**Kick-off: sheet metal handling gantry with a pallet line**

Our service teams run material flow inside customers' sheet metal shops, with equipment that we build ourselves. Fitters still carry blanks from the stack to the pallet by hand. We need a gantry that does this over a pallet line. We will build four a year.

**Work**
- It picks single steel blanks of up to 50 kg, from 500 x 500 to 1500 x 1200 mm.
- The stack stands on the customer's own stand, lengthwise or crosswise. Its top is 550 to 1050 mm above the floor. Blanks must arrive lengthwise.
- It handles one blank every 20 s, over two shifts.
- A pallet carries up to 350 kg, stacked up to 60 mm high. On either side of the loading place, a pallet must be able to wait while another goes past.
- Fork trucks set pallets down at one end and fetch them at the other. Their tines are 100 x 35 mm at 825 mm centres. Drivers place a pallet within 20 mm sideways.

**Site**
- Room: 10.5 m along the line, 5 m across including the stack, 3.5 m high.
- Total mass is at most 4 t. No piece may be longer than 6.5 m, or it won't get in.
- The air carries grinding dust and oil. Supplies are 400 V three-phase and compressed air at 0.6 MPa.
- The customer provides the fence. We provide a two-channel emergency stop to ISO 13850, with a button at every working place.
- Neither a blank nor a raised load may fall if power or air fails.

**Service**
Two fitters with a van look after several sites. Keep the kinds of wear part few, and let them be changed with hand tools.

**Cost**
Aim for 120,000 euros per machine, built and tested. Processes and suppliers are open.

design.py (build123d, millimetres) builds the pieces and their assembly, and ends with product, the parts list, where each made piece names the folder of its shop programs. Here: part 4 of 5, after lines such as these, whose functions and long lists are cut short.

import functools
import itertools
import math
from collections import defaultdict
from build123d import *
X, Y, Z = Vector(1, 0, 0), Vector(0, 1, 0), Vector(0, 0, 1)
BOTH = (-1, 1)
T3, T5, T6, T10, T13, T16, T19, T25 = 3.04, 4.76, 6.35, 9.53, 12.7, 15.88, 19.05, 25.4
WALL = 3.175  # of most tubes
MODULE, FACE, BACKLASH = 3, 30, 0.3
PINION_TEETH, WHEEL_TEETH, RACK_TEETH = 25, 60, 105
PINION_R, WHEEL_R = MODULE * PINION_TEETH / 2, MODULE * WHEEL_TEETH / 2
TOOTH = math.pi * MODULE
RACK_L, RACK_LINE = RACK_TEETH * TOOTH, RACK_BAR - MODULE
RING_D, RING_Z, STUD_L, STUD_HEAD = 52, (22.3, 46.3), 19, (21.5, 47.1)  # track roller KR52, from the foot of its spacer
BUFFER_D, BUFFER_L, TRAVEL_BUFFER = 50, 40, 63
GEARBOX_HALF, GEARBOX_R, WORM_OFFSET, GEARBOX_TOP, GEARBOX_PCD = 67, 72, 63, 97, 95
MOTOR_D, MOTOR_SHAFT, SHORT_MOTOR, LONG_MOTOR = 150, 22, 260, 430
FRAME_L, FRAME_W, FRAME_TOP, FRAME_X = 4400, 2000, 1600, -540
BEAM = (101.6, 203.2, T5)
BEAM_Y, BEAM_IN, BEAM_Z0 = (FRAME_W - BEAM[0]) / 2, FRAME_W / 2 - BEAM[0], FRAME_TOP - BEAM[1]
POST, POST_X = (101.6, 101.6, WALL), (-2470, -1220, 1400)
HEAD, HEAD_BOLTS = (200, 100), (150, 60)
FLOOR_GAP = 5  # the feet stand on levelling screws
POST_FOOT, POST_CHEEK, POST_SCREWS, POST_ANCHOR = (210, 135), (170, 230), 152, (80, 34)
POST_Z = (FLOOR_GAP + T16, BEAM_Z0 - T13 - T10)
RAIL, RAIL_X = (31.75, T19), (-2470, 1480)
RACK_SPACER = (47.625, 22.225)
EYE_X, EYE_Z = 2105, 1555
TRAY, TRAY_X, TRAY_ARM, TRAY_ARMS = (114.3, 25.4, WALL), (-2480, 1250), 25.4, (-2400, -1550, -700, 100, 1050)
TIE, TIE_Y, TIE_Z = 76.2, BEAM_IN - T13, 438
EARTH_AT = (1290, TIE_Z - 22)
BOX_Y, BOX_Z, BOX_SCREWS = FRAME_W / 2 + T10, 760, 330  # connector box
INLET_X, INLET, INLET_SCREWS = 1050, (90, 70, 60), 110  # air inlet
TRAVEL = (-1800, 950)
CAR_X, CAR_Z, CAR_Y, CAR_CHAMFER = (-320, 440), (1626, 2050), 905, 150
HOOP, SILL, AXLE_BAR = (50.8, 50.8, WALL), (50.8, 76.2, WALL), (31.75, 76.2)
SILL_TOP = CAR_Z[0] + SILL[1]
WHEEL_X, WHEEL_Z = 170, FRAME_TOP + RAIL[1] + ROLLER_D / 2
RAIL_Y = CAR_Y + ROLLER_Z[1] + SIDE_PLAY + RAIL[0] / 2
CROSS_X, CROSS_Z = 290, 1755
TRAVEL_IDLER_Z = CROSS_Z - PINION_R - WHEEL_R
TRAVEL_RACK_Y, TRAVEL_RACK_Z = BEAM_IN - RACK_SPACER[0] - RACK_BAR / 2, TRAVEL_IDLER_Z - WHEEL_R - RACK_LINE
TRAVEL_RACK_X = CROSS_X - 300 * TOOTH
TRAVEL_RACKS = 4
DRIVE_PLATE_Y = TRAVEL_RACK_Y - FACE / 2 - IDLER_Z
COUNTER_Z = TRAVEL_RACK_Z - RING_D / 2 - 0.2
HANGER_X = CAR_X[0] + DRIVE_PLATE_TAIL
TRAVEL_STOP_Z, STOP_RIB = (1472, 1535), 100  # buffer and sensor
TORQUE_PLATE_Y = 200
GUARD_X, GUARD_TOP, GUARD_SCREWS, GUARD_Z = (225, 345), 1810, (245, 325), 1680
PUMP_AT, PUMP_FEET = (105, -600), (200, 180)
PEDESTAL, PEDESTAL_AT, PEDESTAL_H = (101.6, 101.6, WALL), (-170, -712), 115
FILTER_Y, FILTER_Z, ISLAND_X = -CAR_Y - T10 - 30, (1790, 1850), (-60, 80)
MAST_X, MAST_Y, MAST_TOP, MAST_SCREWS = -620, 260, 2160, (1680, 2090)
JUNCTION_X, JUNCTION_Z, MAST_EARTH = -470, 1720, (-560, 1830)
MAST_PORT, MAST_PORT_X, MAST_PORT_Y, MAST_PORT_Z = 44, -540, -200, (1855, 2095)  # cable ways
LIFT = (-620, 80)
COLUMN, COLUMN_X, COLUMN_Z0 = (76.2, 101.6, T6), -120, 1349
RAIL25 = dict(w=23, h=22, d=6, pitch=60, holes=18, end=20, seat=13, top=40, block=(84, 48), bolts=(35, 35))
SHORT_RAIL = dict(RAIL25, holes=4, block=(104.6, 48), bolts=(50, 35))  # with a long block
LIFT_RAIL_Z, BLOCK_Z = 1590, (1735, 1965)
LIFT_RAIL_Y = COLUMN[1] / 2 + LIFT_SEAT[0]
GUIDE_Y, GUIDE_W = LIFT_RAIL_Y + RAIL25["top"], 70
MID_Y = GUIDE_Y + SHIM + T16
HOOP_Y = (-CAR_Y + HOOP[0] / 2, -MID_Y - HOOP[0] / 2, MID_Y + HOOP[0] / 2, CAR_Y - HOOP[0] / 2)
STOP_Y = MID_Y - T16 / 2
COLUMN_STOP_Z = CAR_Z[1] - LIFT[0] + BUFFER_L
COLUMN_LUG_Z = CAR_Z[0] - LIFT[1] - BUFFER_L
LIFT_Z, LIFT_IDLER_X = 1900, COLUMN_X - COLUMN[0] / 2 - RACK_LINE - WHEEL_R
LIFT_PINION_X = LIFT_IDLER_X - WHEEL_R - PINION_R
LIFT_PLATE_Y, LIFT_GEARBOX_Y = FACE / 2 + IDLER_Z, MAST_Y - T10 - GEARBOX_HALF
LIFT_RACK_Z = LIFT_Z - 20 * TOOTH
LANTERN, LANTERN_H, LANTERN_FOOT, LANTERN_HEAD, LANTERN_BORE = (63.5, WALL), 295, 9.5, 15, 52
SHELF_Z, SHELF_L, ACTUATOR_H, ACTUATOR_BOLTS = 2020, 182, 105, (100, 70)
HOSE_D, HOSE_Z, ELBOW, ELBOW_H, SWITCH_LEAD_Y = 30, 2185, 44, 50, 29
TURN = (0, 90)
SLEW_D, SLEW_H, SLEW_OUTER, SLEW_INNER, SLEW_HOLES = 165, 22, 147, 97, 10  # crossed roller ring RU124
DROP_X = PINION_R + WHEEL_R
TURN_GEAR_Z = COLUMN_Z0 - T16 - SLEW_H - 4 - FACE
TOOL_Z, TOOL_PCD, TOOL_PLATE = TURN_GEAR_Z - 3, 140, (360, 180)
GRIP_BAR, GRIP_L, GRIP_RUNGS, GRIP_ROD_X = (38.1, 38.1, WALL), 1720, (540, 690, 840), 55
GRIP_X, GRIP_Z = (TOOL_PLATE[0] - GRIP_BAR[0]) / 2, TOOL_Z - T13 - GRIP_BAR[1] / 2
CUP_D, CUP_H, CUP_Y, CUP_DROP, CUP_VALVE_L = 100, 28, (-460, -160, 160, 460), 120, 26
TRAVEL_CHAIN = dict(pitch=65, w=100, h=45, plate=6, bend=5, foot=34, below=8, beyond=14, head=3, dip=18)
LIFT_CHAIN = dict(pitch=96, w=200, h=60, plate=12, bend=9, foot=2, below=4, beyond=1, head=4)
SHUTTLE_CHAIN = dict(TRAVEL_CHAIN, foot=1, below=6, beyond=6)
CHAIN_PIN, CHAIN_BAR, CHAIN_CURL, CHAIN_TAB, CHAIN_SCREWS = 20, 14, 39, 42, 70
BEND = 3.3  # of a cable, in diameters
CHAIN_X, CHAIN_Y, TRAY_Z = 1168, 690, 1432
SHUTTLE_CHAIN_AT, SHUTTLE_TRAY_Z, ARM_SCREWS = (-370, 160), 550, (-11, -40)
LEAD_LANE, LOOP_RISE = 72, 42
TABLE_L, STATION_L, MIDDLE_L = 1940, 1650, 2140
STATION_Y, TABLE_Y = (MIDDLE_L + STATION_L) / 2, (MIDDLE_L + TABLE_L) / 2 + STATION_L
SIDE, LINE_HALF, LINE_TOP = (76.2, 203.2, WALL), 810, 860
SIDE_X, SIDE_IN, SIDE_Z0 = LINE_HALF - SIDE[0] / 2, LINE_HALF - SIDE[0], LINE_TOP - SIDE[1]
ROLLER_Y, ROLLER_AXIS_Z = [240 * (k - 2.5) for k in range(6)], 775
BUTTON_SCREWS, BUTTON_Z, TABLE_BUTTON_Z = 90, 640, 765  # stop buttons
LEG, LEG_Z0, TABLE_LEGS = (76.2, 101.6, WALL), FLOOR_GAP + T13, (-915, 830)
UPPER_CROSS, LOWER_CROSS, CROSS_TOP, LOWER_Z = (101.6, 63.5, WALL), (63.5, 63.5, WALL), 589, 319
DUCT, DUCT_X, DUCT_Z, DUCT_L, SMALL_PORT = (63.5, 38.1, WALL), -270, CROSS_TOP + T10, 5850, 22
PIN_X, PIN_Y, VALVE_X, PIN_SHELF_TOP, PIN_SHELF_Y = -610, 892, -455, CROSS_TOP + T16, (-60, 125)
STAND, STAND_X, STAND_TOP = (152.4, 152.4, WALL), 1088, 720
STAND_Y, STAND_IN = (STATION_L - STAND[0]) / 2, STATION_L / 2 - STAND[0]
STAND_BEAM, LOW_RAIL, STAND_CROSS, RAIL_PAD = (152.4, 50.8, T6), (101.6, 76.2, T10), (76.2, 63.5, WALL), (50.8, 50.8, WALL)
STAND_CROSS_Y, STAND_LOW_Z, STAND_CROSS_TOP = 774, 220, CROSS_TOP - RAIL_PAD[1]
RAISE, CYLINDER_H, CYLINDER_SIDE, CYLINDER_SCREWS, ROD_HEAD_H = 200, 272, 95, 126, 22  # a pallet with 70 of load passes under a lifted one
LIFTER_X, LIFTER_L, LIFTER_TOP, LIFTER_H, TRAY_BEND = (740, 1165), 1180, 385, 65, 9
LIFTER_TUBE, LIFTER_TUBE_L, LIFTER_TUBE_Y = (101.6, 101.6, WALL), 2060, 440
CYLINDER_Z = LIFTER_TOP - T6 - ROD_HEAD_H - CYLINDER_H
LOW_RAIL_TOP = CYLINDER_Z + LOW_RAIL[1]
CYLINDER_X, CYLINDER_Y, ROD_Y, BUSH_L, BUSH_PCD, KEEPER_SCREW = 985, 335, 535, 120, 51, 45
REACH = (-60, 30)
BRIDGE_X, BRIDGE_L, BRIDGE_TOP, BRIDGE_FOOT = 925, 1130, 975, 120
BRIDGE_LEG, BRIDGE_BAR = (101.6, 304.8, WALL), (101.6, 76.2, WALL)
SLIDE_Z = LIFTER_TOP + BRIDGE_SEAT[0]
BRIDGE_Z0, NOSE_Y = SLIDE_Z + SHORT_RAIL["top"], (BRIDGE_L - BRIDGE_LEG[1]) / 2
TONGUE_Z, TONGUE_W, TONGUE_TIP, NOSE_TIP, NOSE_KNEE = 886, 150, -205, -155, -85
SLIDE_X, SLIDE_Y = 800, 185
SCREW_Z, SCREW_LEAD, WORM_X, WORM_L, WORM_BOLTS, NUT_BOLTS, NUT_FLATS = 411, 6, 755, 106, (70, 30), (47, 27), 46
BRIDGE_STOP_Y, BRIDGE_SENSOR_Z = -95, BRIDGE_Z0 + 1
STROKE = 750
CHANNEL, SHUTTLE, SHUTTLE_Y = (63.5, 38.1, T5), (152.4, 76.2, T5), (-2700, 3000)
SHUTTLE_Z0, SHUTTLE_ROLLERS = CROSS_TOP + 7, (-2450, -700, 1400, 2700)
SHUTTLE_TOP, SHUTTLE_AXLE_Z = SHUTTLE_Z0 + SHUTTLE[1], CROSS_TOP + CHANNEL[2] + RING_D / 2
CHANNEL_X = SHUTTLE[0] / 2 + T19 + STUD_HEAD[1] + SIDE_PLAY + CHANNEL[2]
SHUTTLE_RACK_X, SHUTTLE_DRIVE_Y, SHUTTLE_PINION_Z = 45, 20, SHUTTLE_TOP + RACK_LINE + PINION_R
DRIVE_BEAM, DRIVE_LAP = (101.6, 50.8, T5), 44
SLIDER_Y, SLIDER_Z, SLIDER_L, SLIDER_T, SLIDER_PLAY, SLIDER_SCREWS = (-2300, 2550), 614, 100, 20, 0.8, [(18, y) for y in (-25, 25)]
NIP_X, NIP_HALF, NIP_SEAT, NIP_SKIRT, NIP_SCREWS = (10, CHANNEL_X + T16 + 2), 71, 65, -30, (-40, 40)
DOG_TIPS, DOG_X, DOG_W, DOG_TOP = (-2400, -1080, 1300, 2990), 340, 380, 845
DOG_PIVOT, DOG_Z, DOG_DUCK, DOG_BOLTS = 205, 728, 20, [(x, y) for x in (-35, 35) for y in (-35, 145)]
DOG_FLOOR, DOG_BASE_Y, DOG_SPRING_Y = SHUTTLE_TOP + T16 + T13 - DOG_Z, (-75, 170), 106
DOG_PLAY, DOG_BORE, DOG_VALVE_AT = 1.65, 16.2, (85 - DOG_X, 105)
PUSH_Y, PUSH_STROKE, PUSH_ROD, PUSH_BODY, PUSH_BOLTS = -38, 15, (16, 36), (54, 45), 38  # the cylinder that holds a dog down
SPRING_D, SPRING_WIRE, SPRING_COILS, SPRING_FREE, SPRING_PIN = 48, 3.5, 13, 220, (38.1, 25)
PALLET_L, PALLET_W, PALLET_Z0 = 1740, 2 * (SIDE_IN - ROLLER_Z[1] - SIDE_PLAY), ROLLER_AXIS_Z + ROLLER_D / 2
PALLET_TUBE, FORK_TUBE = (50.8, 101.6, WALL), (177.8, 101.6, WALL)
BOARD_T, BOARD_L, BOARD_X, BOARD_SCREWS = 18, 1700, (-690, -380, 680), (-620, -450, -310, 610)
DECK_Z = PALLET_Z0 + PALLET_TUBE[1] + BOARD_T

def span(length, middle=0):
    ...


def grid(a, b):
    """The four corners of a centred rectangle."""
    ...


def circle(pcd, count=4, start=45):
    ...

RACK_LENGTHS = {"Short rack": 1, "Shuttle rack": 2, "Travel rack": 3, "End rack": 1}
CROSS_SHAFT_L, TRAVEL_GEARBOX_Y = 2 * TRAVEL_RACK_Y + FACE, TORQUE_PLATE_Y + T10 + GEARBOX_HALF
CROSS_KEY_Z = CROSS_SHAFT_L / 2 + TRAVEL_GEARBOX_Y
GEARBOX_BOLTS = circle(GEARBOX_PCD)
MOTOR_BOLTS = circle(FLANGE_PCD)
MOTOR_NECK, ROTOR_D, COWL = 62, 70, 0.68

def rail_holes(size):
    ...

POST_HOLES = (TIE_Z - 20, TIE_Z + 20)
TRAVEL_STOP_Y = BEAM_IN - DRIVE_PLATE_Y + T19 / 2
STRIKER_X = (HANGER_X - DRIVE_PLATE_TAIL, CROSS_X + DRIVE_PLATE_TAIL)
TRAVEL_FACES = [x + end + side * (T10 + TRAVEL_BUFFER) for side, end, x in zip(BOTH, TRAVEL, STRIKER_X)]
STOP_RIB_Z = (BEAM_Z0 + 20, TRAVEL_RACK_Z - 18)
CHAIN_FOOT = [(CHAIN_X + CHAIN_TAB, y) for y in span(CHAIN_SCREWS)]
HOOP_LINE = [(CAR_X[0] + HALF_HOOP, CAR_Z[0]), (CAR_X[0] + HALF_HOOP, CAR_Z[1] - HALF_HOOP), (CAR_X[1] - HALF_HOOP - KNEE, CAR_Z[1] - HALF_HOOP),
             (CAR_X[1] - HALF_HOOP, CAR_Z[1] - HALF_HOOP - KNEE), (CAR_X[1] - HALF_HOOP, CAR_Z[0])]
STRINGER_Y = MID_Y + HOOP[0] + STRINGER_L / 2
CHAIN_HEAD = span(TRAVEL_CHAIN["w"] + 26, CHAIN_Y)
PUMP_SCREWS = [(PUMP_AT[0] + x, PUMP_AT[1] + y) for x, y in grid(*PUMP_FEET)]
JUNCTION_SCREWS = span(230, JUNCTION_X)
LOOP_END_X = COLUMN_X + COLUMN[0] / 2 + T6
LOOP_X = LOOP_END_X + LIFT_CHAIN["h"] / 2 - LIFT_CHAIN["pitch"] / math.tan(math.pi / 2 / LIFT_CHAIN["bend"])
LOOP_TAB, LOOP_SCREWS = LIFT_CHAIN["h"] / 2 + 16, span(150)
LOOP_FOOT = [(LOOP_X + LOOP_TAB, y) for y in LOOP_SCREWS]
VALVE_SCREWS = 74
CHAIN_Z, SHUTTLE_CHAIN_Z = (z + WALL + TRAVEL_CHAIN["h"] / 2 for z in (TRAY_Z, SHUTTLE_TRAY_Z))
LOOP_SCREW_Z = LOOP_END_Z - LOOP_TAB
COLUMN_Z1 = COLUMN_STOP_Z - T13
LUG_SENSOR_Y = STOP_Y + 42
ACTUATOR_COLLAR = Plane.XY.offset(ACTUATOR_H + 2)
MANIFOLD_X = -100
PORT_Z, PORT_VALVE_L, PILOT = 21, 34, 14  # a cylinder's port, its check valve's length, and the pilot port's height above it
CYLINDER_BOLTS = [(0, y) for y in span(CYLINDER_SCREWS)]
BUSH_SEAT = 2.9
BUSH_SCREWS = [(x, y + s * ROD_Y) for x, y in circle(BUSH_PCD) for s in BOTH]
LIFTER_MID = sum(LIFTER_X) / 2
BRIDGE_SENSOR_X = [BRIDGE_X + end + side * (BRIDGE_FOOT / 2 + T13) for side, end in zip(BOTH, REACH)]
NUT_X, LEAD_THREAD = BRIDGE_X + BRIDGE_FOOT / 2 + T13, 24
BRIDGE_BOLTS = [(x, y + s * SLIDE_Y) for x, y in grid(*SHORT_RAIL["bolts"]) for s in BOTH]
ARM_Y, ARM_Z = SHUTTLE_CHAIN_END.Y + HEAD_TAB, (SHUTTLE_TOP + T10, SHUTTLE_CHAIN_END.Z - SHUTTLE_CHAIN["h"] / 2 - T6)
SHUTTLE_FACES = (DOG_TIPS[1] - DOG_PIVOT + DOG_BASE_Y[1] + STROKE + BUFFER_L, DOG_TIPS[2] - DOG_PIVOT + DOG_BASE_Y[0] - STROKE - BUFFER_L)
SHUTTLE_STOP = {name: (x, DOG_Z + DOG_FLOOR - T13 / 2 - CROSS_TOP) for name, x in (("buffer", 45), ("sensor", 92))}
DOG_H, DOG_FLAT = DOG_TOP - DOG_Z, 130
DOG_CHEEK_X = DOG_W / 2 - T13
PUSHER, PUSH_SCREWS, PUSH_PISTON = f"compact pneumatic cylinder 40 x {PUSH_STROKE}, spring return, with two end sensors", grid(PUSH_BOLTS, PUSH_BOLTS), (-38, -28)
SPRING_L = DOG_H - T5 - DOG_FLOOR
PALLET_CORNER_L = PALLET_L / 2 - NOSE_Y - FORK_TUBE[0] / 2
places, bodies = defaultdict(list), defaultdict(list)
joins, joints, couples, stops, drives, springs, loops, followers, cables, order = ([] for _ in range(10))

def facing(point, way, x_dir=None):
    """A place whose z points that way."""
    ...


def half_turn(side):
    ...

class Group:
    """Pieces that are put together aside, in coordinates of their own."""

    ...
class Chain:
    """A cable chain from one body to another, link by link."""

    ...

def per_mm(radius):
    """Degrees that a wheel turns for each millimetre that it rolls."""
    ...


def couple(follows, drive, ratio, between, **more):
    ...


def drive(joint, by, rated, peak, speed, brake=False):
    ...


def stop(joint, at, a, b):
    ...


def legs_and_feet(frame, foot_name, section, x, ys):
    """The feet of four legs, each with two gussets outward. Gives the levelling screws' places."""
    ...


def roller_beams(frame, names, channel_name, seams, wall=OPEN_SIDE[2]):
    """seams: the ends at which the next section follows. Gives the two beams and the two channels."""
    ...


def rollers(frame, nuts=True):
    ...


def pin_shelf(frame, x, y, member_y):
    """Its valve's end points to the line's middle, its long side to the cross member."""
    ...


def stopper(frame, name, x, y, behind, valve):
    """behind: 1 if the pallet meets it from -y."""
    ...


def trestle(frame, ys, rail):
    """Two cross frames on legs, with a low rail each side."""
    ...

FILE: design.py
def middle():
    frame = Group("middle section")
    feet = trestle(frame, span(2 * BEAM_Y), "Middle rail")
    frame.pads("Tie pad", [(x, BEAM_IN, TIE_Z) for x in span(2 * SIDE_X)], -Y)
    frame.pads("Frame pad", [(DUCT_X, y, CROSS_TOP) for y in span(2 * BEAM_Y)], Z)
    near_stop = (-PIN_X, PIN_Y - STATION_Y)
    for x, y in ((PIN_X, -PIN_Y), (PIN_X, PIN_Y), near_stop):
        pin_shelf(frame, x, y, math.copysign(BEAM_Y, y))
    frame.weld("Drive beam", [(CHANNEL_X - DRIVE_BEAM[0] / 2, 0, CROSS_TOP - DRIVE_BEAM[1] / 2)])
    frame.weld("Shuttle tray", [Pos(SHUTTLE_CHAIN_AT[0], 0, SHUTTLE_TRAY_Z) * Rot(0, 0, 90)], [X * 130, Z * 300])
    frame.pads("Frame pad", [(x, SHUTTLE_CHAIN_AT[1] + CHAIN_TAB, SHUTTLE_TRAY_Z) for x in span(CHAIN_SCREWS, SHUTTLE_CHAIN_AT[0])], -Z)
    roller_beams(frame, ["Middle beam"] * 2, "Middle channel", span(MIDDLE_L))
    frame.weld("Shuttle drive plate", [facing((CHANNEL_X, SHUTTLE_DRIVE_Y, SHUTTLE_PINION_Z), Z, -Y)], X)
    frame.weld("Shuttle stop", [(CHANNEL_X, y - s * T13 / 2, CROSS_TOP) for s, y in zip(BOTH, SHUTTLE_FACES)], X)
    frame.level(feet, LEG_Z0)
    rollers(frame)
    buffers = []
    for side, y in zip(BOTH, SHUTTLE_FACES):
        (bx, bz), (sx, sz) = SHUTTLE_STOP.values()
        buffers += frame.put("Buffer", [facing((CHANNEL_X + bx, y, CROSS_TOP + bz), Y * side)], Y * side, 20)
        frame.put("Limit sensor", [facing((CHANNEL_X + sx, y - side * T13, CROSS_TOP + sz), Y * -side)], Y * -side, 50)
    for end, name in zip(BOTH, ("near pin", "far pin")):
        stopper(frame, name, PIN_X, end * PIN_Y, end, "Line valve")
    stopper(frame, "near stop", *near_stop, 1, "Single valve")
    return frame, buffers


def bridge(name, at):
    """About the middle of its foot; the noses point to -x. Gives it, and its foot."""
    frame = Group(name, name, at)
    foot_copy = frame.weld("Bridge foot", [(0, 0, BRIDGE_Z0)])[0]
    frame.weld("Nut lug", [(BRIDGE_FOOT / 2, 0, SCREW_Z)], X)
    frame.weld("Bridge leg", [(0, y, BRIDGE_Z0 + T13) for y in span(2 * NOSE_Y)])
    frame.weld("Bridge bar", [(0, 0, BRIDGE_TOP - BRIDGE_BAR[1] / 2)])
    frame.weld("Tongue", [(0, y, TONGUE_Z) for y in span(2 * NOSE_Y)], -X)
    frame.weld("Nose cheek", [(0, y + c, TONGUE_Z + T25) for y in span(2 * NOSE_Y) for c in span(BRIDGE_LEG[1] - 3 * T6)])
    frame.weld("Nose hood", [(0, y, TONGUE_Z + T25) for y in span(2 * NOSE_Y)], to=[c for c in frame.welded if c.startswith(("Bridge leg", "Nose cheek"))])
    return frame, foot_copy


def station(end):
    word = "far" if end > 0 else "near"
    frame = Group(f"{word} station", at=Pos(0, end * STATION_Y, 0))
    frame.weld("Stand cross member", [(0, y, z) for y in span(2 * STAND_CROSS_Y) for z in (STAND_LOW_Z, STAND_CROSS_TOP - STAND_CROSS[1] / 2)])
    for side in BOTH:
        frame.weld("Stand post", [Pos(side * STAND_X, y, LEG_Z0) * half_turn(side) for y in span(2 * STAND_Y)], X * side)
        frame.weld("Low rail", [(side * STAND_X, 0, LOW_RAIL_TOP - LOW_RAIL[1] / 2)], X * side, 200)
    frame.weld("Stand beam", [(s * STAND_X, 0, STAND_TOP - STAND_BEAM[1] / 2) for s in BOTH])
    frame.weld("Stand cap", [(x, y, STAND_TOP - T6) for x, y in grid(2 * STAND_X, 2 * STAND_Y)], to=[c for c in frame.welded if c.startswith("Stand post")])
    feet = legs_and_feet(frame, "Stand foot", STAND, STAND_X, span(2 * STAND_Y))
    frame.weld("Channel pad", [(0, y, CROSS_TOP - RAIL_PAD[1] / 2) for y in span(2 * STAND_CROSS_Y)])
    frame.weld("Beam stool", [Pos(s * SIDE_X, y, STAND_CROSS_TOP) * half_turn(s) for s in BOTH for y in span(2 * STAND_CROSS_Y)])
    beams, channels = roller_beams(frame, ["Station beam"] * 2, "Station channel", span(STATION_L), WALL)
    frame.weld("Nut bar", [Pos(s * (SIDE_IN + WALL), 0, ROLLER_AXIS_Z) * half_turn(s) for s in BOTH], Y, STATION_L, beams)
    for side in BOTH:
        frame.weld("Channel collar", [Pos(side * CHANNEL_X, y, CROSS_TOP + CHANNEL[0] / 2) * half_turn(side) for y in span(STATION_L)], X * side, 50, channels)
        frame.button_pads((side * STAND_X, STATION_L / 2, BUTTON_Z), Y)
    lifts = grid(2 * CYLINDER_X, 2 * CYLINDER_Y)
    frame.weld("Cylinder seat", [Pos(x, y, CYLINDER_Z - T13) * half_turn(x) for x, y in lifts], -Z, 30)
    frame.level(feet, LEG_Z0)
    rollers(frame, nuts=False)
    for side in BOTH:
        frame.stop_button((side * STAND_X, STATION_L / 2, BUTTON_Z), Y)

    name = f"{word} lifter"
    cylinders = [frame.cylinder("Cylinder", "Piston rod", Pos(x, y, CYLINDER_Z) * half_turn(x), name, CYLINDER_BOLTS, [Z * 20, X * math.copysign(120, -x), Z * 900]) for x, y in lifts]
    frame.put("Rod head", [(x, y, CYLINDER_Z + CYLINDER_H) for x, y in lifts], Z, 10, name)
    for side in BOTH:
        frame.put("Port valve", [facing((side * (CYLINDER_X - CYLINDER_SIDE / 2), y, CYLINDER_Z + PORT_Z), X * -side, Z) for y in span(2 * CYLINDER_Y)], X * -side, 30)
    lifter = Group(name, name, frame.at)
    lifter.weld("Lifter tube", [(0, y, LIFTER_TOP - LIFTER_H - LIFTER_TUBE[1] / 2) for y in span(2 * LIFTER_TUBE_Y)])
    trays = lifter.weld("Lifter tray", [Pos(s * LIFTER_MID, 0, LIFTER_TOP) * half_turn(s) for s in BOTH])
    for y in span(LIFTER_TUBE[0] - 16, LIFTER_TUBE_Y):
        for s in BOTH:
            lifter.weld("Tray end", [(x, s * y, LIFTER_TOP) for x in span(2 * LIFTER_MID)], [Y * math.copysign(20, s * (y - LIFTER_TUBE_Y)), -Z * 200])
    lifter.weld("Tray end", [(x, y, LIFTER_TOP) for pitch in (2 * SLIDE_Y, LIFTER_L - T6) for x, y in grid(2 * LIFTER_MID, pitch)], -Z)
    slides = {}
    for side in BOTH:
        turn = half_turn(side)
        lifter.weld("Rail seat", [turn * Pos(SLIDE_X, y, LIFTER_TOP) for y in span(2 * SLIDE_Y)], to=trays)
        lifter.weld("Worm bracket", [turn * Pos(WORM_X, 0, SCREW_Z)])
        slides[side] = lifter.weld("Bridge stop", [turn * Pos(x, BRIDGE_STOP_Y, LIFTER_TOP) for x in (BRIDGE_SENSOR_X[0], BRIDGE_SENSOR_X[1] - T13)])
    for side, hand in zip(BOTH, ("left", "right")):
        turn, out, body = half_turn(side), X * side, f"{word} {hand} bridge"
        lifter.put("Guide bush", [(side * STAND_X, y, LIFTER_TOP) for y in span(2 * ROD_Y)], Z, BUSH_L)
        lifter.screws("Cap screw", 5, 10, [(side * STAND_X + x, y, LIFTER_TOP + BUSH_SEAT) for x, y in BUSH_SCREWS], Z)
        lifter.put("Bridge rail", [turn * Pos(SLIDE_X, y, SLIDE_Z) for y in span(2 * SLIDE_Y)])
        lifter.screws("Cap screw", 6, 20, [(side * (SLIDE_X + x), y, SLIDE_Z + SHORT_RAIL["seat"]) for x in rail_holes(SHORT_RAIL) for y in span(2 * SLIDE_Y)], Z)
        lifter.put("Bridge block", [(side * BRIDGE_X, y, SLIDE_Z) for y in span(2 * SLIDE_Y)], out, 200, body)
        for back, x in zip(BOTH, BRIDGE_SENSOR_X):
            lifter.put("Bridge sensor", [turn * facing((x, BRIDGE_STOP_Y, BRIDGE_SENSOR_Z), X * back, Y)], out * back, 20)
    frame.fit(lifter, [Z * 70, X * 2600])
    frame.screws("Bolt", 10, 45, [(x, y, LIFTER_TOP) for x, y in lifts], Z, name)
    frame.put("Guide rod", [(x, y, STAND_TOP) for x, y in grid(2 * STAND_X, 2 * ROD_Y)], Z, 650)
    frame.put("Rod keeper", [Pos(x, y, STAND_TOP) * half_turn(y) for x, y in grid(2 * STAND_X, 2 * ROD_Y)], Z, 20)
    frame.screws("Cap screw", 10, 20, [(x, y, STAND_TOP + T6) for x, y in grid(2 * STAND_X, 2 * ROD_Y)], Z)
    frame.screws("Cap screw", 6, 16, [(x, y, STAND_TOP + T6) for x, y in grid(2 * STAND_X, 2 * (ROD_Y - KEEPER_SCREW))], Z)
    frame.joint(name, "slide", "frame", (0, 0, LIFTER_TOP), Z, range=[0, RAISE])
    drive(name, cylinders[0], 4 * 2900, 4 * 3016, 200)
    stop(name, 0, *cylinders[0])
    stop(name, RAISE, *cylinders[0])

    for side, hand in zip(BOTH, ("left", "right")):
        turn, out, body, screw = half_turn(side), X * side, f"{word} {hand} bridge", f"{word} {hand} screw"
        worm = turn * Pos(WORM_X, 0, SCREW_Z)
        gearmotor = frame.put_unit([("Worm gearmotor", name), ("Worm wheel", screw)], worm, -out, 120)
        frame.screws("Cap screw", 6, 20, [(worm * Pos(T13, y, z)).position for y, z in grid(*WORM_BOLTS)], out, name)
        portal, foot_copy = bridge(body, frame.at * turn * Pos(BRIDGE_X, 0, 0))
        frame.fit(portal, Z, 500)
        frame.screws("Cap screw", 6, 20, [(side * BRIDGE_X + x, y, BRIDGE_Z0 + T13) for x, y in BRIDGE_BOLTS], Z, body)
        lead = frame.put_unit([("Lead screw", screw), ("Lead nut", body, Pos(NUT_X - WORM_X, 0, 0))], worm, out, 560)
        frame.screws("Cap screw", 6, 25, [(side * (NUT_X + 12), y, SCREW_Z + z) for y, z in grid(*NUT_BOLTS)], out, body)
        frame.put("Lock nut M16", [facing((side * (WORM_X - WORM_L), 0, SCREW_Z), -out)], -out, 30, screw)
        frame.joint(body, "slide", name, (side * BRIDGE_X, 0, BRIDGE_Z0), out, range=list(REACH))
        frame.joint(screw, "hinge", name, (side * WORM_X, 0, SCREW_Z), out)
        couple(screw, body, -360 / SCREW_LEAD, lead, unit=True)
        drive(body, gearmotor, 3600, 5400, 20)
        for at, lug in zip(REACH, slides[side]):
            stop(body, at, foot_copy, lug)
    return frame


def dog(line, name, pivot):
    """A sprung flap on a base that is bolted to the shuttle. Gives the base."""
    unit, flap = Group(f"{name} base", "shuttle", Pos(pivot)), Group(name, name, Pos(pivot))
    seat = Vector(0, DOG_SPRING_Y, DOG_FLOOR)
    base = unit.weld("Dog base", [(0, 0, DOG_FLOOR - T13)])[0]
    unit.weld("Dog lug", [half_turn(s) * Pos(DOG_W / 2 + DOG_PLAY, 0, 0) for s in BOTH])
    unit.weld("Spring pin", [seat])
    catch = f"{name} catch"
    pusher = unit.put_unit([("Dog cylinder", None), ("Dog rod", catch)], Pos(0, PUSH_Y, DOG_FLOOR - T13), -Z, 50)
    unit.screws("Cap screw", 6, 20, [(x, PUSH_Y + y, DOG_FLOOR) for x, y in PUSH_SCREWS], Z)
    spring = unit.put("Dog spring", [seat], Z, 40, name)[0]
    springs.append({"copy": spring, "from": ["shuttle", unit.point(seat)], "to": [name, unit.point(seat + Z * SPRING_L)]})
    plate_copy = flap.weld("Dog flap", [(0, 0, 0)])[0]
    flap.weld("Spring pin", [(0, DOG_SPRING_Y, DOG_H - T5 - SPRING_PIN[1])], -Z)
    cheek = flap.weld("Dog cheek", [(x, 0, 0) for x in (DOG_CHEEK_X, -DOG_W / 2)], -Z)[0]
    unit.fit(flap)
    for side in BOTH:
        unit.put("Shoulder screw", [facing(X * (side * DOG_W / 2), X * side)], X * side, 35, name)
    unit.valve("Single valve", Pos(*DOG_VALVE_AT, DOG_FLOOR) * Rot(0, 0, 90))
    line.fit(unit, Z, 300)
    line.screws("Bolt", 8, 25, [(x, pivot.Y + y, DOG_Z + DOG_FLOOR) for x, y in DOG_BOLTS], Z, "shuttle")
    line.joint(name, "hinge", "shuttle", pivot, -X, range=[0, DOG_DUCK])
    stop(name, 0, cheek, base)
    stop(name, DOG_DUCK, cheek, base)
    followers.append({"joint": name, "between": [plate_copy, "Pallet end-2", "Fork tube-2", "Fork tube-1", "Pallet end-1", pusher[1]], "toward": -1})
    line.joint(catch, "slide", "shuttle", pivot + Y * PUSH_Y, Z, range=[0, PUSH_STROKE])
    drive(catch, pusher, 700, 750, 100)
    for at in (0, PUSH_STROKE):
        stop(catch, at, *pusher)
    return base


def shuttle(line, buffers):
    frame = Group("shuttle", "shuttle")
    frame.weld("Shuttle beam", [(0, 0, SHUTTLE_Z0 + SHUTTLE[1] / 2)])
    for side in BOTH:
        frame.weld("Axle pad", [half_turn(side) * Pos(SHUTTLE[0] / 2, side * y, SHUTTLE_AXLE_Z) for y in SHUTTLE_ROLLERS], X * side)
    frame.weld("Dog pad", [(0, tip - DOG_PIVOT + sum(DOG_BASE_Y) / 2, SHUTTLE_TOP) for tip in DOG_TIPS])
    frame.pads("Carriage pad", [(x, ARM_Y, SHUTTLE_TOP) for x in ARM_SCREWS], Z)
    sliders = [half_turn(side) * Pos(SHUTTLE[0] / 2, side * y, SLIDER_Z) for side in BOTH for y in SLIDER_Y]
    frame.weld("Slider shelf", [spot * Pos(0, 0, -T10) for spot in sliders], -Z, 20)
    rack_spot = facing((SHUTTLE_RACK_X, SHUTTLE_DRIVE_Y - RACK_L - TOOTH / 2, SHUTTLE_TOP), Z, Y)
    for k in range(RACK_LENGTHS["Shuttle rack"]):
        frame.weld("Rack pad", [rack_spot * Pos(k * RACK_L, 0, 0)], to=frame.welded[:1])
    rack_copy = frame.rack("Shuttle rack", rack_spot, Z)
    for k, (side, y) in enumerate(itertools.product(BOTH, SHUTTLE_ROLLERS), 1):
        frame.track_roller(f"shuttle roller {k}", (side * (SHUTTLE[0] / 2 + T19), y, SHUTTLE_AXLE_Z), X * side)
    frame.put("Slider", sliders, Z, 60)
    frame.put("Slider cap", [spot * Pos(0, 0, SLIDER_T) for spot in sliders], Z, 60)
    frame.screws("Cap screw", 8, 35, [(spot * Pos(x, y, SLIDER_T + T5)).position for spot in sliders for x, y in SLIDER_SCREWS], Z)
    line.fit(frame, -Y, 8000)
    line.put("Chain arm", [(0, ARM_Y, ARM_Z[0])], Z, 200, "shuttle")
    line.screws("Cap screw", 6, 12, [(x, ARM_Y, ARM_Z[0] + T6) for x in ARM_SCREWS], Z, "shuttle")
    chain_x, chain_y = SHUTTLE_CHAIN_AT
    chain = Chain("shuttle chain", SHUTTLE_CHAIN, "frame", "shuttle", facing((chain_x, chain_y, SHUTTLE_CHAIN_Z), -Z, -Y))
    chain.lay(line, "Shuttle chain foot", "Travel link", "Shuttle chain head")
    line.screws("Cap screw", 6, 16, [(x, chain_y + CHAIN_TAB, SHUTTLE_TRAY_Z + WALL + 4) for x in span(CHAIN_SCREWS, chain_x)], Z)
    line.screws("Cap screw", 6, 10, [(x, ARM_Y, ARM_Z[1] + T6 + 4) for x in span(CHAIN_SCREWS, chain_x)], Z, "shuttle")
    bases = [dog(line, f"dog {k}", Vector(DOG_X, tip - DOG_PIVOT, DOG_Z)) for k, tip in enumerate(DOG_TIPS, 1)]

    spot = facing((CHANNEL_X + T16 + GEARBOX_HALF, SHUTTLE_DRIVE_Y, SHUTTLE_PINION_Z), -Z, Y)
    gearmotor = Group("shuttle gearmotor")
    output, worm, collar = gearmotor.gearbox("Gearbox", "shuttle", spot, 1, X, 60, keyway=270)
    motor = gearmotor.motor("shuttle", spot * Pos(-WORM_OFFSET, 0, GEARBOX_TOP))
    line.fit(gearmotor, [X * 60, Z * 900])
    line.screws("Bolt", 8, 30, [(spot * Pos(x, -GEARBOX_HALF - T16, z)).position for x, z in GEARBOX_BOLTS], -X, singly=True)
    end = facing((SHUTTLE_RACK_X - FACE / 2, SHUTTLE_DRIVE_Y, SHUTTLE_PINION_Z), X, Z)
    shaft_copy = line.keyed_shaft("Drive shaft", "shuttle shaft", end)[0]
    line.lock_shaft("shuttle shaft", shaft_copy, output, collar, path=[Y * 60, Z * 900])
    pinion = line.pinion("shuttle shaft", end)
    guard = Group("nip guard", at=Pos(0, SHUTTLE_DRIVE_Y, SHUTTLE_PINION_Z))
    guard.weld("Nip guard", [(0, 0, 0)])
    guard.weld("Nip guard end", [(NIP_X[0] - T3, 0, 0)], -X)
    line.fit(guard, Z, 200)
    line.screws("Cap screw", 5, 12, [guard.point((CHANNEL_X + T16 / 2, y, NIP_SEAT + T3)) for y in NIP_SCREWS], Z)
    line.joint("shuttle", "slide", "frame", (0, 0, SHUTTLE_AXLE_Z), Y, range=[-STROKE, STROKE])
    line.joint("shuttle shaft", "hinge", "frame", end.position, X)
    couple("shuttle shaft", "shuttle", per_mm(PINION_R), [pinion, rack_copy])
    couple("shuttle rotor", "shuttle shaft", 10, [worm, output], unit=True)
    drive("shuttle", motor, 760, 2200, 1000, True)
    stop("shuttle", STROKE, bases[1], buffers[0])
    stop("shuttle", -STROKE, bases[2], buffers[1])


def pallet(line, buffers):
    frame = Group("pallet", "pallet", Pos(0, -TABLE_Y, 0))
    z, side_x = PALLET_Z0 + PALLET_TUBE[1] / 2, PALLET_W - PALLET_TUBE[0]
    frame.weld("Fork tube", [(0, -NOSE_Y, z)])
    frame.weld("Pallet side", [(x, 0, z) for x in span(side_x)])
    frame.weld("Fork tube", [(0, NOSE_Y, z)], Y)
    frame.weld("Pallet corner", [(x, y, z) for x, y in grid(side_x, PALLET_L - PALLET_CORNER_L - PALLET_TUBE[0])], Z, 120)
    ends = frame.weld("Pallet end", [(0, y, z) for y in span(PALLET_L - PALLET_TUBE[0])], Z, 120)
    frame.put("Narrow board", [(0, 0, DECK_Z)])
    deck = frame.put("Wide board", [(0, 0, DECK_Z)])[0]
    frame.screws("Flat screw", 6, 25, [(x, y, DECK_Z) for x in BOARD_SCREWS for y in span(2 * NOSE_Y)], Z)
    line.fit(frame, Z, 300)
    for name, x, y in (("Flat cover", -107, -4135), ("Ridge cover", 110, -3150)):
        joins.append([line.put(name, [(x, y, DECK_Z)], body="pallet")[0], deck, "rests"])
    for x, y in ((182, -3582), (212, -3640), (212, -3668), (243, -3775), (243, -3803)):
        joins.append([line.put("Cover strip", [(x, y, DECK_Z)], body="pallet")[0], deck, "rests"])
    slack = TABLE_L / 2 + T10 - BUFFER_L - PALLET_L / 2
    # It carries 400 kg. The dogs push it toward +y at 0.3 m/s and bring it onto a raised stop at 0.05 m/s; those that it doesn't need are held down.
    # It is lifted off the far table and set on the near one again
    line.joint("pallet", "slide", "frame", (0, -TABLE_Y, PALLET_Z0), Y, range=[-slack, 2 * TABLE_Y + slack], lifts_off=True)
    stop("pallet", -slack, ends[0], buffers[0])
    stop("pallet", 2 * TABLE_Y + slack, ends[1], buffers[1])

def gantry(line):
    """Gives the racks under the idlers and the near buffer of each end."""
    for x, side in itertools.product(POST_X, BOTH):
        post = Group(f"post {len(places['Post']) + 1}", at=Pos(x, side * BEAM_Y, 0) * half_turn(side))
        post.weld("Post foot", [(0, 0, FLOOR_GAP)])
        post.weld("Post", [(0, 0, POST_Z[0])])
        post.weld("Post cheek", [(0, y, POST_Z[0]) for y in (-POST[1] / 2 - T6, POST[1] / 2)], X, 200)
        post.weld("Post head", [(0, 0, POST_Z[1])])
        if side > 0 and x != POST_X[0]:
            post.pads("Tie pad", [(0, -POST[1] / 2, TIE_Z)], -Y)
        if side > 0 and x == POST_X[2]:
            post.pads("Frame pad", [(0, POST[1] / 2, z) for z in span(BOX_SCREWS, BOX_Z)], Y)
        post.level([(s, 0) for s in span(POST_SCREWS)], POST_Z[0], singly=True)
        line.fit(post)
    for name, a, b in (("Left tie", POST_X[1], -SIDE_X), ("Right tie", SIDE_X, POST_X[2])):
        line.put(name, [(a, TIE_Y, TIE_Z)], -Y, 50)
        line.screws("Bolt", 8, 20, [(x, TIE_Y - T10, z) for x in (a, b) for z in POST_HOLES], -Y)

    frame, z = Group("top frame"), FRAME_TOP - BEAM[1] / 2
    frame.weld("Long beam", [Pos(FRAME_X, -BEAM_Y, z) * half_turn(-1)])
    for side in BOTH:
        frame.weld("End beam", [Pos(FRAME_X + side * (FRAME_L - BEAM[0]) / 2, 0, z) * Rot(0, 0, -90 * side)], X * side)
    frame.weld("Long beam", [(FRAME_X, BEAM_Y, z)], Y)
    beams = [frame.welded[0], frame.welded[3]]
    frame.weld("Beam pad", [(x, s * BEAM_Y, BEAM_Z0 - T13) for x in POST_X for s in BOTH], -Z, to=beams)
    frame.weld("Wheel rail", [(sum(RAIL_X) / 2, s * RAIL_Y, FRAME_TOP) for s in BOTH], to=beams)
    middle_x = TRAVEL_RACK_X + TRAVEL_RACKS * RACK_L / 2
    for side in BOTH:
        frame.weld("Rack bar", [Pos(middle_x, side * (BEAM_IN - RACK_SPACER[0] / 2), TRAVEL_RACK_Z) * half_turn(side)], Y * -side, to=beams)
        frame.weld("Lifting eye", [Pos(x, side * FRAME_W / 2, EYE_Z) * half_turn(side) for x in span(2 * EYE_X, FRAME_X)], Y * side, to=beams)
    frame.weld("Tray arm", [(x, CHAIN_Y - TRAY[0] / 2, TRAY_Z) for x in TRAY_ARMS], -Y, to=beams)
    frame.weld("Chain tray", [(0, CHAIN_Y, TRAY_Z)])
    frame.pads("Frame pad", [(x, CHAIN_Y + y, TRAY_Z) for x, y in CHAIN_FOOT], -Z)
    for side, beam in zip(BOTH, beams):
        plates = frame.weld("Travel stop", [Pos(x + s * T19 / 2, side * BEAM_IN, 0) * half_turn(-side) for s, x in zip(BOTH, TRAVEL_FACES)], -Z, 200, [beam])
        for s, x in zip(BOTH, TRAVEL_FACES):
            frame.weld("Stop rib", [facing((x + s * T19, side * BEAM_IN, z), Z * (-s * side), X * s) for z in STOP_RIB_Z], X * s, 20, [beam, *plates])
    racks, buffers, y = {}, {}, BEAM_IN - TRAVEL_STOP_Y
    for side in BOTH:
        start = lambda k: Pos(TRAVEL_RACK_X + k * RACK_L, side * TRAVEL_RACK_Y, TRAVEL_RACK_Z) * half_turn(side)
        frame.rack("End rack", start(0 if side > 0 else 1), Z, settable=True)
        racks[side] = frame.rack("Travel rack", start(1 if side > 0 else TRAVEL_RACKS), Z, settable=True)
    for side, x in zip(BOTH, TRAVEL_FACES):
        buffers[side] = frame.put("Travel buffer", [facing((x, s * y, TRAVEL_STOP_Z[0]), X * -side) for s in BOTH], X * -side, 20)[0]
        frame.put("Limit sensor", [facing((x + side * T19, -y, TRAVEL_STOP_Z[1]), X * side)], X * side, 50)
    line.fit(frame, Z, 300)
    line.screws("Bolt", 10, 20, [(x + a, s * BEAM_Y + b, POST_Z[1]) for x in POST_X for s in BOTH for a, b in grid(*HEAD_BOLTS)], -Z)
    line.put("Connector box", [(POST_X[2], BOX_Y, BOX_Z)], Y)
    line.screws("Cap screw", 6, 12, [(POST_X[2], BOX_Y + 3, z) for z in span(BOX_SCREWS, BOX_Z)], Y)
    line.put("Air inlet", [(INLET_X, TIE_Y, TIE_Z)], Y, 20)
    line.screws("Cap screw", 6, 12, [(x, TIE_Y + 3, TIE_Z) for x in span(INLET_SCREWS, INLET_X)], Y)
    line.screws("Cap screw", 6, 10, [(EARTH_AT[0], TIE_Y, EARTH_AT[1])], Y)
    chain = Chain("travel chain", TRAVEL_CHAIN, "frame", "carriage", facing((CHAIN_X, CHAIN_Y, CHAIN_Z), -Z, -X))
    chain.lay(line, "Travel chain foot", "Travel link", "Travel chain head")
    line.screws("Cap screw", 6, 16, [(x, CHAIN_Y + y, TRAY_Z + WALL + 4) for x, y in CHAIN_FOOT], Z)
    return racks, buffers


def carriage_weldment(car):
    """Gives the near strikers and the guide plates, which meet the buffers."""
    sill_z, left, right = CAR_Z[0] + SILL[1] / 2, HOOP_LINE[0][0], HOOP_LINE[-1][0]
    for k, y in enumerate(HOOP_Y):
        if k % 2:
            stringer_y = -STRINGER_Y if k == 1 else STRINGER_Y
            car.weld("Stringer", [(x, stringer_y, sill_z) for x in (left, right)], Y)
            car.weld("Top stringer", [(left, stringer_y, CAR_Z[1] - HOOP[1])], Y)
        elif k:
            car.weld("Hoop tie", [(right, 0, z) for z in (sill_z, HOOP_LINE[3][1] - 55)], Y, to=hoop[-1:])
        hoop, rails = [], [c for c in car.welded if c.startswith(("Stringer", "Top stringer", "Hoop tie"))]
        for name, a, b in zip(("Hoop back", "Hoop top", "Hoop knee", "Hoop front"), HOOP_LINE, HOOP_LINE[1:]):
            a, b = Vector(a[0], y, a[1]), Vector(b[0], y, b[1])
            hoop += car.weld(name, [facing((a + b) / 2, (b - a).cross(Y), b - a)], Y, to=hoop[-1:] + (rails if a.X == b.X else []))
        if k in (0, 3):
            car.weld("Axle bar", [(0, math.copysign(CAR_Y - AXLE_BAR[0] / 2, y), CAR_Z[0])], -Z)
        else:
            car.weld("Sill", [(0, y, sill_z)], -Z)
        if k == 1:
            plates = car.weld("Guide plate", [(COLUMN_X, -MID_Y, CAR_Z[0])], Y)
        if k == 2:
            plates += car.weld("Guide plate", [(COLUMN_X, MID_Y - T16, CAR_Z[0])], Z, 450)
    car.weld("Drive plate", [(CROSS_X, y, CROSS_Z) for y in (-DRIVE_PLATE_Y, DRIVE_PLATE_Y - T19)], -X, 150)
    car.weld("Hanger plate", [(HANGER_X, y, COUNTER_Z) for y in (-DRIVE_PLATE_Y, DRIVE_PLATE_Y - T19)], -Z, 150)
    strikers = {side: car.weld("Striker", [facing((x, y, TRAVEL_STOP_Z[0]), X * side, Y) for y in span(2 * DRIVE_PLATE_Y - T19)], X * side, 30)[0] for side, x in zip(BOTH, STRIKER_X)}
    car.weld("Torque plate", [(CROSS_X, TORQUE_PLATE_Y, CROSS_Z)], -X, 150)
    car.weld("Deck", [(0, 0, SILL_TOP)], X, 760)
    car.weld("Pedestal", [(*PEDESTAL_AT, SILL_TOP + T6)])
    car.weld("Pedestal top", [(*PEDESTAL_AT, SILL_TOP + T6 + PEDESTAL_H)])
    car.pads("Carriage pad", [(x, HOOP_Y[1], CAR_Z[1]) for x in ISLAND_X], Z)
    car.pads("Carriage pad", [(right, -CAR_Y, z) for z in FILTER_Z], -Y)
    car.pads("Carriage pad", [(CAR_X[0], y, sill_z) for y in CHAIN_HEAD], -X)
    posts = [c for c in car.welded if c.startswith("Hoop back")]
    front = car.weld("Mast front", [(CAR_X[0] - T5, 0, CAR_Z[0])], -X, to=posts)
    inside = car.weld("Lift plate", [(LIFT_PINION_X, LIFT_PLATE_Y, LIFT_Z)], -X, 150, to=front)
    car.weld("Stud boss", [facing((LIFT_IDLER_X, LIFT_PLATE_Y, LIFT_Z), -Y)], -Y, 30, inside)
    inside += car.weld("Mast far wall", [(MAST_X + T3, MAST_Y - T10, CAR_Z[0])], -X)
    inside += car.weld("Mast near wall", [(MAST_X + T3, -MAST_Y, CAR_Z[0])], -X)
    top = car.weld("Mast top", [(0, 0, MAST_TOP - T10)], to=front + inside)
    car.bushes("Cable bush", front[0], [(CAR_X[0] - T5, MAST_PORT_Y, z) for z in MAST_PORT_Z], -X)
    car.bushes("Cable bush", inside[1], [(MAST_PORT_X, MAST_Y - T10, JUNCTION_Z)], -Y)
    car.bushes("Cable bush", top[0], [(LOOP_X, y, MAST_TOP - T10) for y in (0, LEAD_LANE)], -Z)
    return strikers, plates


def column(car, plates):
    """Gives the lift's rack."""
    frame, face = Group("column", "lift", Pos(COLUMN_X, 0, 0)), COLUMN[0] / 2
    frame.weld("Column foot", [(0, 0, COLUMN_Z0 - T19)])
    post = frame.weld("Column", [(0, 0, COLUMN_Z0)])
    frame.weld("Column cap", [(0, 0, COLUMN_Z1)], to=post)
    rack_spot = facing((-face, 0, LIFT_RACK_Z), -X, Z)
    frame.weld("Rack pad", [rack_spot], -X, to=post)
    frame.weld("Actuator shelf", [(0, 0, SHELF_Z - T13)], X, to=post)
    frame.weld("Chain bracket", [(face, 0, LOOP_SCREW_Z)], X, to=post)
    for side in BOTH:
        frame.weld("Column lug", [half_turn(side) * Pos(0, 0, COLUMN_LUG_Z - T13)], Y * side, to=post)
        frame.weld("Rail pad", [facing((0, side * COLUMN[1] / 2, LIFT_RAIL_Z), Y * side, Z)], Y * side, to=post)
    rack_copy = frame.rack("Short rack", rack_spot, -X)
    for side in BOTH:
        frame.put("Lift rail", [facing((0, side * LIFT_RAIL_Y, LIFT_RAIL_Z), Y * side, Z)], Y * side)
        frame.screws("Cap screw", 6, 20, [(0, side * (LIFT_RAIL_Y + RAIL25["seat"]), LIFT_RAIL_Z + z) for z in rail_holes(RAIL25)], Y * side)
        for z in BLOCK_Z:
            frame.put("Lift block", [facing((0, side * LIFT_RAIL_Y, z), Y * side, Z)], Z, 1050, "carriage")
    frame.bushes("Small bush", post[0], [(face, SWITCH_LEAD_Y, HOSE_Z)], X)
    frame.put("Hose elbow", [(face, 0, HOSE_Z)], X, 14)
    lower = frame.put("Buffer", [(0, y, COLUMN_LUG_Z) for y in span(2 * STOP_Y)], Z, 20)
    frame.put("Limit sensor", [facing((0, LUG_SENSOR_Y, COLUMN_LUG_Z - T13), -Z)], -Z, 50)

    ring_z = COLUMN_Z0 - T16 - SLEW_H
    frame.put_unit([("Slew outer ring", None), ("Slew inner ring", "gripper")], Pos(0, 0, ring_z), -Z, 40)
    frame.screws("Cap screw", 5, 25, [(x, y, ring_z + 5.4) for x, y in circle(SLEW_OUTER, SLEW_HOLES, 18)], -Z)
    gear = frame.put("Turn gear", [(0, 0, TURN_GEAR_Z)], -Z, 40, "gripper")[0]
    frame.screws("Cap screw", 5, 50, [(x, y, TOOL_Z) for x, y in circle(SLEW_INNER, SLEW_HOLES, 0)], -Z, "gripper")
    bearing = frame.flange_bearing("drop shaft", facing((DROP_X, 0, COLUMN_Z0), Z, Y), Z)
    actuator = frame.put_unit([("Turn actuator", None), ("Turn actuator hub", "drop shaft")], Pos(DROP_X, 0, SHELF_Z), X, 200)
    frame.screws("Cap screw", 8, 25, [(DROP_X + x, y, SHELF_Z - T13) for x, y in grid(*ACTUATOR_BOLTS)], -Z)
    end = Pos(DROP_X, 0, TURN_GEAR_Z)
    shaft_copy = frame.put("Drop shaft", [end], -Z, 900, "drop shaft")[0]
    frame.lock_shaft("drop shaft", shaft_copy, actuator[1], Pos(DROP_X, 0, SHELF_Z) * ACTUATOR_COLLAR.location, [bearing])
    pinion = frame.pinion("drop shaft", end)
    car.fit(frame, -Z, 1200)
    car.put("Block shim", [facing((COLUMN_X, s * GUIDE_Y, z), Y * s, Z) for s in BOTH for z in BLOCK_Z], X, 70)
    for side in BOTH:
        car.screws("Cap screw", 6, 25, [(COLUMN_X + y, side * MID_Y, z + x) for z in BLOCK_Z for x, y in grid(*RAIL25["bolts"])], Y * side, path=[Y * (90 * side), Z * 1200])
    car.put("Stop plate", [(COLUMN_X, 0, COLUMN_STOP_Z)], Z, 40, "lift")
    car.screws("Cap screw", 10, 25, [(COLUMN_X, y, COLUMN_STOP_Z + T13) for y in span(48)], Z, "lift")
    upper = car.put("Buffer", [facing((COLUMN_X, y, COLUMN_STOP_Z), -Z) for y in span(2 * STOP_Y)], -Z, 15, "lift")
    car.put("Limit sensor", [(COLUMN_X, LUG_SENSOR_Y, COLUMN_STOP_Z + T13)], Z, 50, "lift")

    frame.joint("lift", "slide", "carriage", (0, 0, LIFT_Z), Z, range=list(LIFT), after={"travel": TRAVEL[0]})
    frame.joint("turn", "hinge", "lift", (0, 0, TURN_GEAR_Z), Z, moves="gripper", range=list(TURN))
    frame.joint("drop shaft", "hinge", "lift", end.position, Z)
    couple("drop shaft", "turn", -WHEEL_TEETH / PINION_TEETH, [pinion, gear])
    drive("turn", actuator, 90, 100, 60)
    stop("lift", LIFT[0], upper[0], plates[0])
    stop("lift", LIFT[1], lower[0], plates[0])
    return rack_copy


def gripper(line):
    frame = Group("gripper", "gripper", Pos(COLUMN_X, 0, 0))
    frame.weld("Tool plate", [(0, 0, TOOL_Z - T13)])
    frame.weld("Gripper bar", [(x, 0, GRIP_Z) for x in span(2 * GRIP_X)], -Z)
    rungs = frame.weld("Gripper rung", [(0, s * y, GRIP_Z) for y in GRIP_RUNGS for s in BOTH], -Z)
    for side in BOTH:
        frame.weld("Gripper rod", [facing((x, side * (GRIP_RUNGS[0] - GRIP_BAR[0] / 2), GRIP_Z), Y * side) for x in span(2 * GRIP_ROD_X)], Y * side, 360, rungs[:2] + rungs[4:])
    cups, under = list(itertools.product(span(2 * GRIP_X), CUP_Y)), GRIP_Z - GRIP_BAR[1] / 2
    frame.put("Cup stem", [(x, y, under) for x, y in cups], -Z, 70)
    frame.put("Thin nut M16", [(x, y, under + GRIP_BAR[1]) for x, y in cups], Z, 30)
    frame.put("Cup valve", [(x, y, under - CUP_DROP + CUP_H) for x, y in cups], -Z, 15)
    frame.put("Cup", [(x, y, under - CUP_DROP) for x, y in cups], -Z, 15)
    frame.put("Manifold", [(MANIFOLD_X, 0, TOOL_Z - T13)], -Z)
    frame.screws("Cap screw", 6, 16, [(MANIFOLD_X, y, TOOL_Z - T13 - 5) for y in span(130)], -Z)
    line.fit(frame, -Z, 100)
    line.screws("Bolt", 12, 30, [(COLUMN_X + x, y, TOOL_Z - T13) for x, y in circle(TOOL_PCD)], -Z, "gripper", path=[-Z * 120, -X * 3000])


def carriage(line, racks, buffers):
    car = Group("carriage", "carriage")
    strikers, plates = carriage_weldment(car)
    car.joint("travel", "slide", "frame", (0, 0, WHEEL_Z), X, moves="carriage", range=list(TRAVEL))
    for side, at in zip(BOTH, TRAVEL):
        stop("travel", at, strikers[side], buffers[side])
    lift_rack = column(car, plates)

    # Lift drive: motor, spacer coupling, gearbox, pinion, idler, rack
    idler = car.idler("lift idler", facing((LIFT_IDLER_X, LIFT_PLATE_Y, LIFT_Z), -Y, X), [-Y * (STUD_L + STUD_HEAD[0] + 1), -X * 460], spacer=False)
    bearing = car.flange_bearing("lift shaft", facing((LIFT_PINION_X, LIFT_PLATE_Y + T19, LIFT_Z), Y, Z), Y)
    spot = Pos(LIFT_PINION_X, LIFT_GEARBOX_Y, LIFT_Z)
    output, worm, collar = car.gearbox("Lift gearbox", "lift", spot, -1, -X, 300)
    car.screws("Bolt", 8, 20, [(LIFT_PINION_X + x, MAST_Y, LIFT_Z + z) for x, z in GEARBOX_BOLTS], Y)
    end = facing((LIFT_PINION_X, -FACE / 2, LIFT_Z), Y, -X)
    shaft_copy = car.keyed_shaft("Drive shaft", "lift shaft", end)[0]
    car.lock_shaft("lift shaft", shaft_copy, output, collar, [bearing], [Z * 60, -X * 400])
    pinion = car.pinion("lift shaft", end)
    lantern = Group("lantern", "carriage", spot * Pos(-WORM_OFFSET, 0, GEARBOX_TOP))
    lantern.weld("Lantern foot", [(0, 0, 0)])
    lantern.weld("Lantern tube", [(0, 0, LANTERN_FOOT)])
    lantern.weld("Lantern head", [(0, 0, LANTERN_H - LANTERN_HEAD)])
    car.fit(lantern, Z, 200)
    car.screws("Bolt", 8, 20, [(lantern.at * Pos(x, y, LANTERN_FOOT)).position for x, y in MOTOR_BOLTS], Z)
    motor = car.motor("lift", lantern.at * Pos(0, 0, LANTERN_H), coupled=True)
    car.joint("lift shaft", "hinge", "carriage", end.position, Y)
    couple("lift idler", "lift", -per_mm(WHEEL_R), [idler, lift_rack])
    couple("lift shaft", "lift idler", -WHEEL_TEETH / PINION_TEETH, [pinion, idler])
    couple("lift rotor", "lift shaft", 20, [worm, output], unit=True)
    drive("lift", motor, 3000, 6000, 500, True)
    car.put("Mast cover", [(MAST_X, 0, CAR_Z[0])], -X)
    car.screws("Cap screw", 5, 12, [(MAST_X, y, z) for y in span(2 * MAST_Y - T10) for z in MAST_SCREWS], -X)

    # Travel drive: motor, gearbox, cross shaft, and a pinion and an idler on each beam's rack
    bearings = [facing((CROSS_X, s * (DRIVE_PLATE_Y - T19), CROSS_Z), Y * -s, X) for s in BOTH]
    car.flange_bearing("travel shaft", bearings[0], Y)
    ends = {s: facing((CROSS_X, s * CROSS_SHAFT_L / 2, CROSS_Z), Y * -s, Z) for s in BOTH}
    shaft_copy, key_copy = car.keyed_shaft("Cross shaft", "travel shaft", ends[-1], CROSS_KEY_Z, CROSS_SHAFT_L + 100)
    drawn_back = {copy: car.way(Y * (TORQUE_PLATE_Y - CROSS_SHAFT_L / 2)) for copy in (shaft_copy, key_copy)}  # while the far bearing and the gearbox go in
    car.flange_bearing("travel shaft", bearings[1], -Y, drawn_back)
    spot = Pos(CROSS_X, TRAVEL_GEARBOX_Y, CROSS_Z)
    output, worm, collar = car.gearbox("Gearbox", "travel", spot, 1, Y, 60, keyway=90)
    car.steps[-1]["aside"] = drawn_back
    car.screws("Bolt", 8, 20, [(CROSS_X + x, TORQUE_PLATE_Y, CROSS_Z + z) for x, z in GEARBOX_BOLTS], -Y, singly=True)
    car.lock_shaft("travel shaft", shaft_copy, output, collar, bearings)
    motor = car.motor("travel", spot * Pos(-WORM_OFFSET, 0, GEARBOX_TOP))
    car.joint("travel shaft", "hinge", "carriage", spot.position, Y)
    for side, word in zip(BOTH, ("near", "far")):
        name = f"{word} idler"
        idler = car.idler(name, facing((CROSS_X, side * DRIVE_PLATE_Y, TRAVEL_IDLER_Z), Y * side, Z), [Y * (side * (STUD_L + 1)), -Z * 300])
        pinion = car.pinion("travel shaft", ends[side])
        couple(name, "travel", per_mm(WHEEL_R), [idler, racks[side]])
        for x in span(2 * WHEEL_X):
            car.roller(f"{word} {'left' if x < 0 else 'right'} wheel", (x, side * CAR_Y, WHEEL_Z), Y * side)
        car.put("Pinion guard", [(sum(GUARD_X) / 2, side * (CAR_Y + T3 / 2) - T3 / 2, GUARD_Z)], Y * side)
        car.screws("Cap screw", 6, 16, [(x, side * (CAR_Y + T3), GUARD_Z) for x in GUARD_SCREWS], Y * side)
    couple("travel shaft", name, -WHEEL_TEETH / PINION_TEETH, [pinion, idler])
    couple("travel rotor", "travel shaft", 10, [worm, output], unit=True)
    drive("travel", motor, 1500, 4000, 1000, True)

    # Vacuum, air and wiring
    car.put("Vacuum pump", [(*PUMP_AT, SILL_TOP + T6)], Z, 400)
    car.screws("Cap screw", 6, 16, [(x, y, SILL_TOP + T6 + 8) for x, y in PUMP_SCREWS], Z)
    top = SILL_TOP + 2 * T6 + PEDESTAL_H
    car.put("Vacuum valve", [(*PEDESTAL_AT, top)])
    car.screws("Cap screw", 6, 16, [(x, PEDESTAL_AT[1], top + 10) for x in span(VALVE_SCREWS, PEDESTAL_AT[0])], Z)
    car.put("Air filter", [(HOOP_LINE[-1][0] - 50, FILTER_Y, sum(FILTER_Z) / 2)], -Y)
    car.screws("Cap screw", 6, 12, [(HOOP_LINE[-1][0], -CAR_Y - T10 - 3, z) for z in FILTER_Z], -Y)
    car.put("Valve island", [(sum(ISLAND_X) / 2, HOOP_Y[1], CAR_Z[1] + T10)])
    car.screws("Cap screw", 6, 12, [(x, HOOP_Y[1], CAR_Z[1] + T10 + 5) for x in ISLAND_X], Z)
    car.put("Junction box", [(JUNCTION_X, MAST_Y, JUNCTION_Z)], Y)
    car.screws("Cap screw", 6, 12, [(x, MAST_Y + 3, JUNCTION_Z) for x in JUNCTION_SCREWS], Y)
    car.screws("Cap screw", 6, 10, [(MAST_EARTH[0], MAST_Y, MAST_EARTH[1])], Y)
    chain = Chain("lift chain", LIFT_CHAIN, "carriage", "lift", facing((LOOP_X, 0, MAST_TOP + LOOP_RISE), -X, Z))
    chain.lay(car, "Lift chain foot", "Lift link", "Lift chain head")
    car.screws("Cap screw", 6, 12, [(x, y, MAST_TOP + 4) for x, y in LOOP_FOOT], Z)
    car.screws("Cap screw", 6, 10, [(LOOP_END_X + 4, y, LOOP_SCREW_Z) for y in LOOP_SCREWS], X, "lift")
    line.fit(car, Z, 600)
    line.screws("Cap screw", 6, 12, [(CAR_X[0] - T10 - 4, y, CAR_Z[0] + SILL[1] / 2) for y in CHAIN_HEAD], -X, "carriage")
    for (side, word), (x, hand) in itertools.product(zip(BOTH, ("near", "far")), ((HANGER_X, "left"), (CROSS_X, "right"))):  # under the racks, they keep the carriage from tipping
        line.track_roller(f"{word} {hand} counter roller", (x, side * DRIVE_PLATE_Y, COUNTER_Z), Y * side, [Y * (side * (STUD_L + 1)), -Z * 200], "carriage")


def leaning(y, out, z):
    """A cover that stands on the floor and leans on the near table at that height."""
    return Pos(LINE_HALF + out, y, 0) * Rot(0, -math.degrees(math.atan2(out, z)), 0)


def cable(d, finish, *route):
    """The route is made of bodies' names, corner points on the body named last, and lanes of a chain."""
    nodes, body, through = [], None, []
    for item in route:
        if isinstance(item, str):
            body = item
        else:
            nodes += item if isinstance(item, list) else [(body, Vector(item), None)]
    for k, (body, point, way) in enumerate(nodes):
        ways = [(b[1] - a[1]).normalized() for a, b in zip(nodes[max(k - 1, 0):k + 1], nodes[max(k, 1):k + 2])]
        if way or len(ways) == 1:
            through.append((body, point, way or ways[0]))
        else:
            back = BEND * d * math.tan(math.radians(ways[0].get_angle(ways[1])) / 2)
            through += [(body, point - ways[0] * back, ways[0]), (body, point + ways[1] * back, ways[1])]
    cables.append({"d": d, "finish": finish, "through": [[body, [round(v, 2) for v in point], [round(v, 4) for v in way]] for body, point, way in through]})


def motor_sockets(spot, length):
    """Where the power and the feedback lead leave a servomotor."""
    return [(spot * Pos(MOTOR_D / 2 + 28, y, COWL * length - 110)).position for y in (20, -20)]
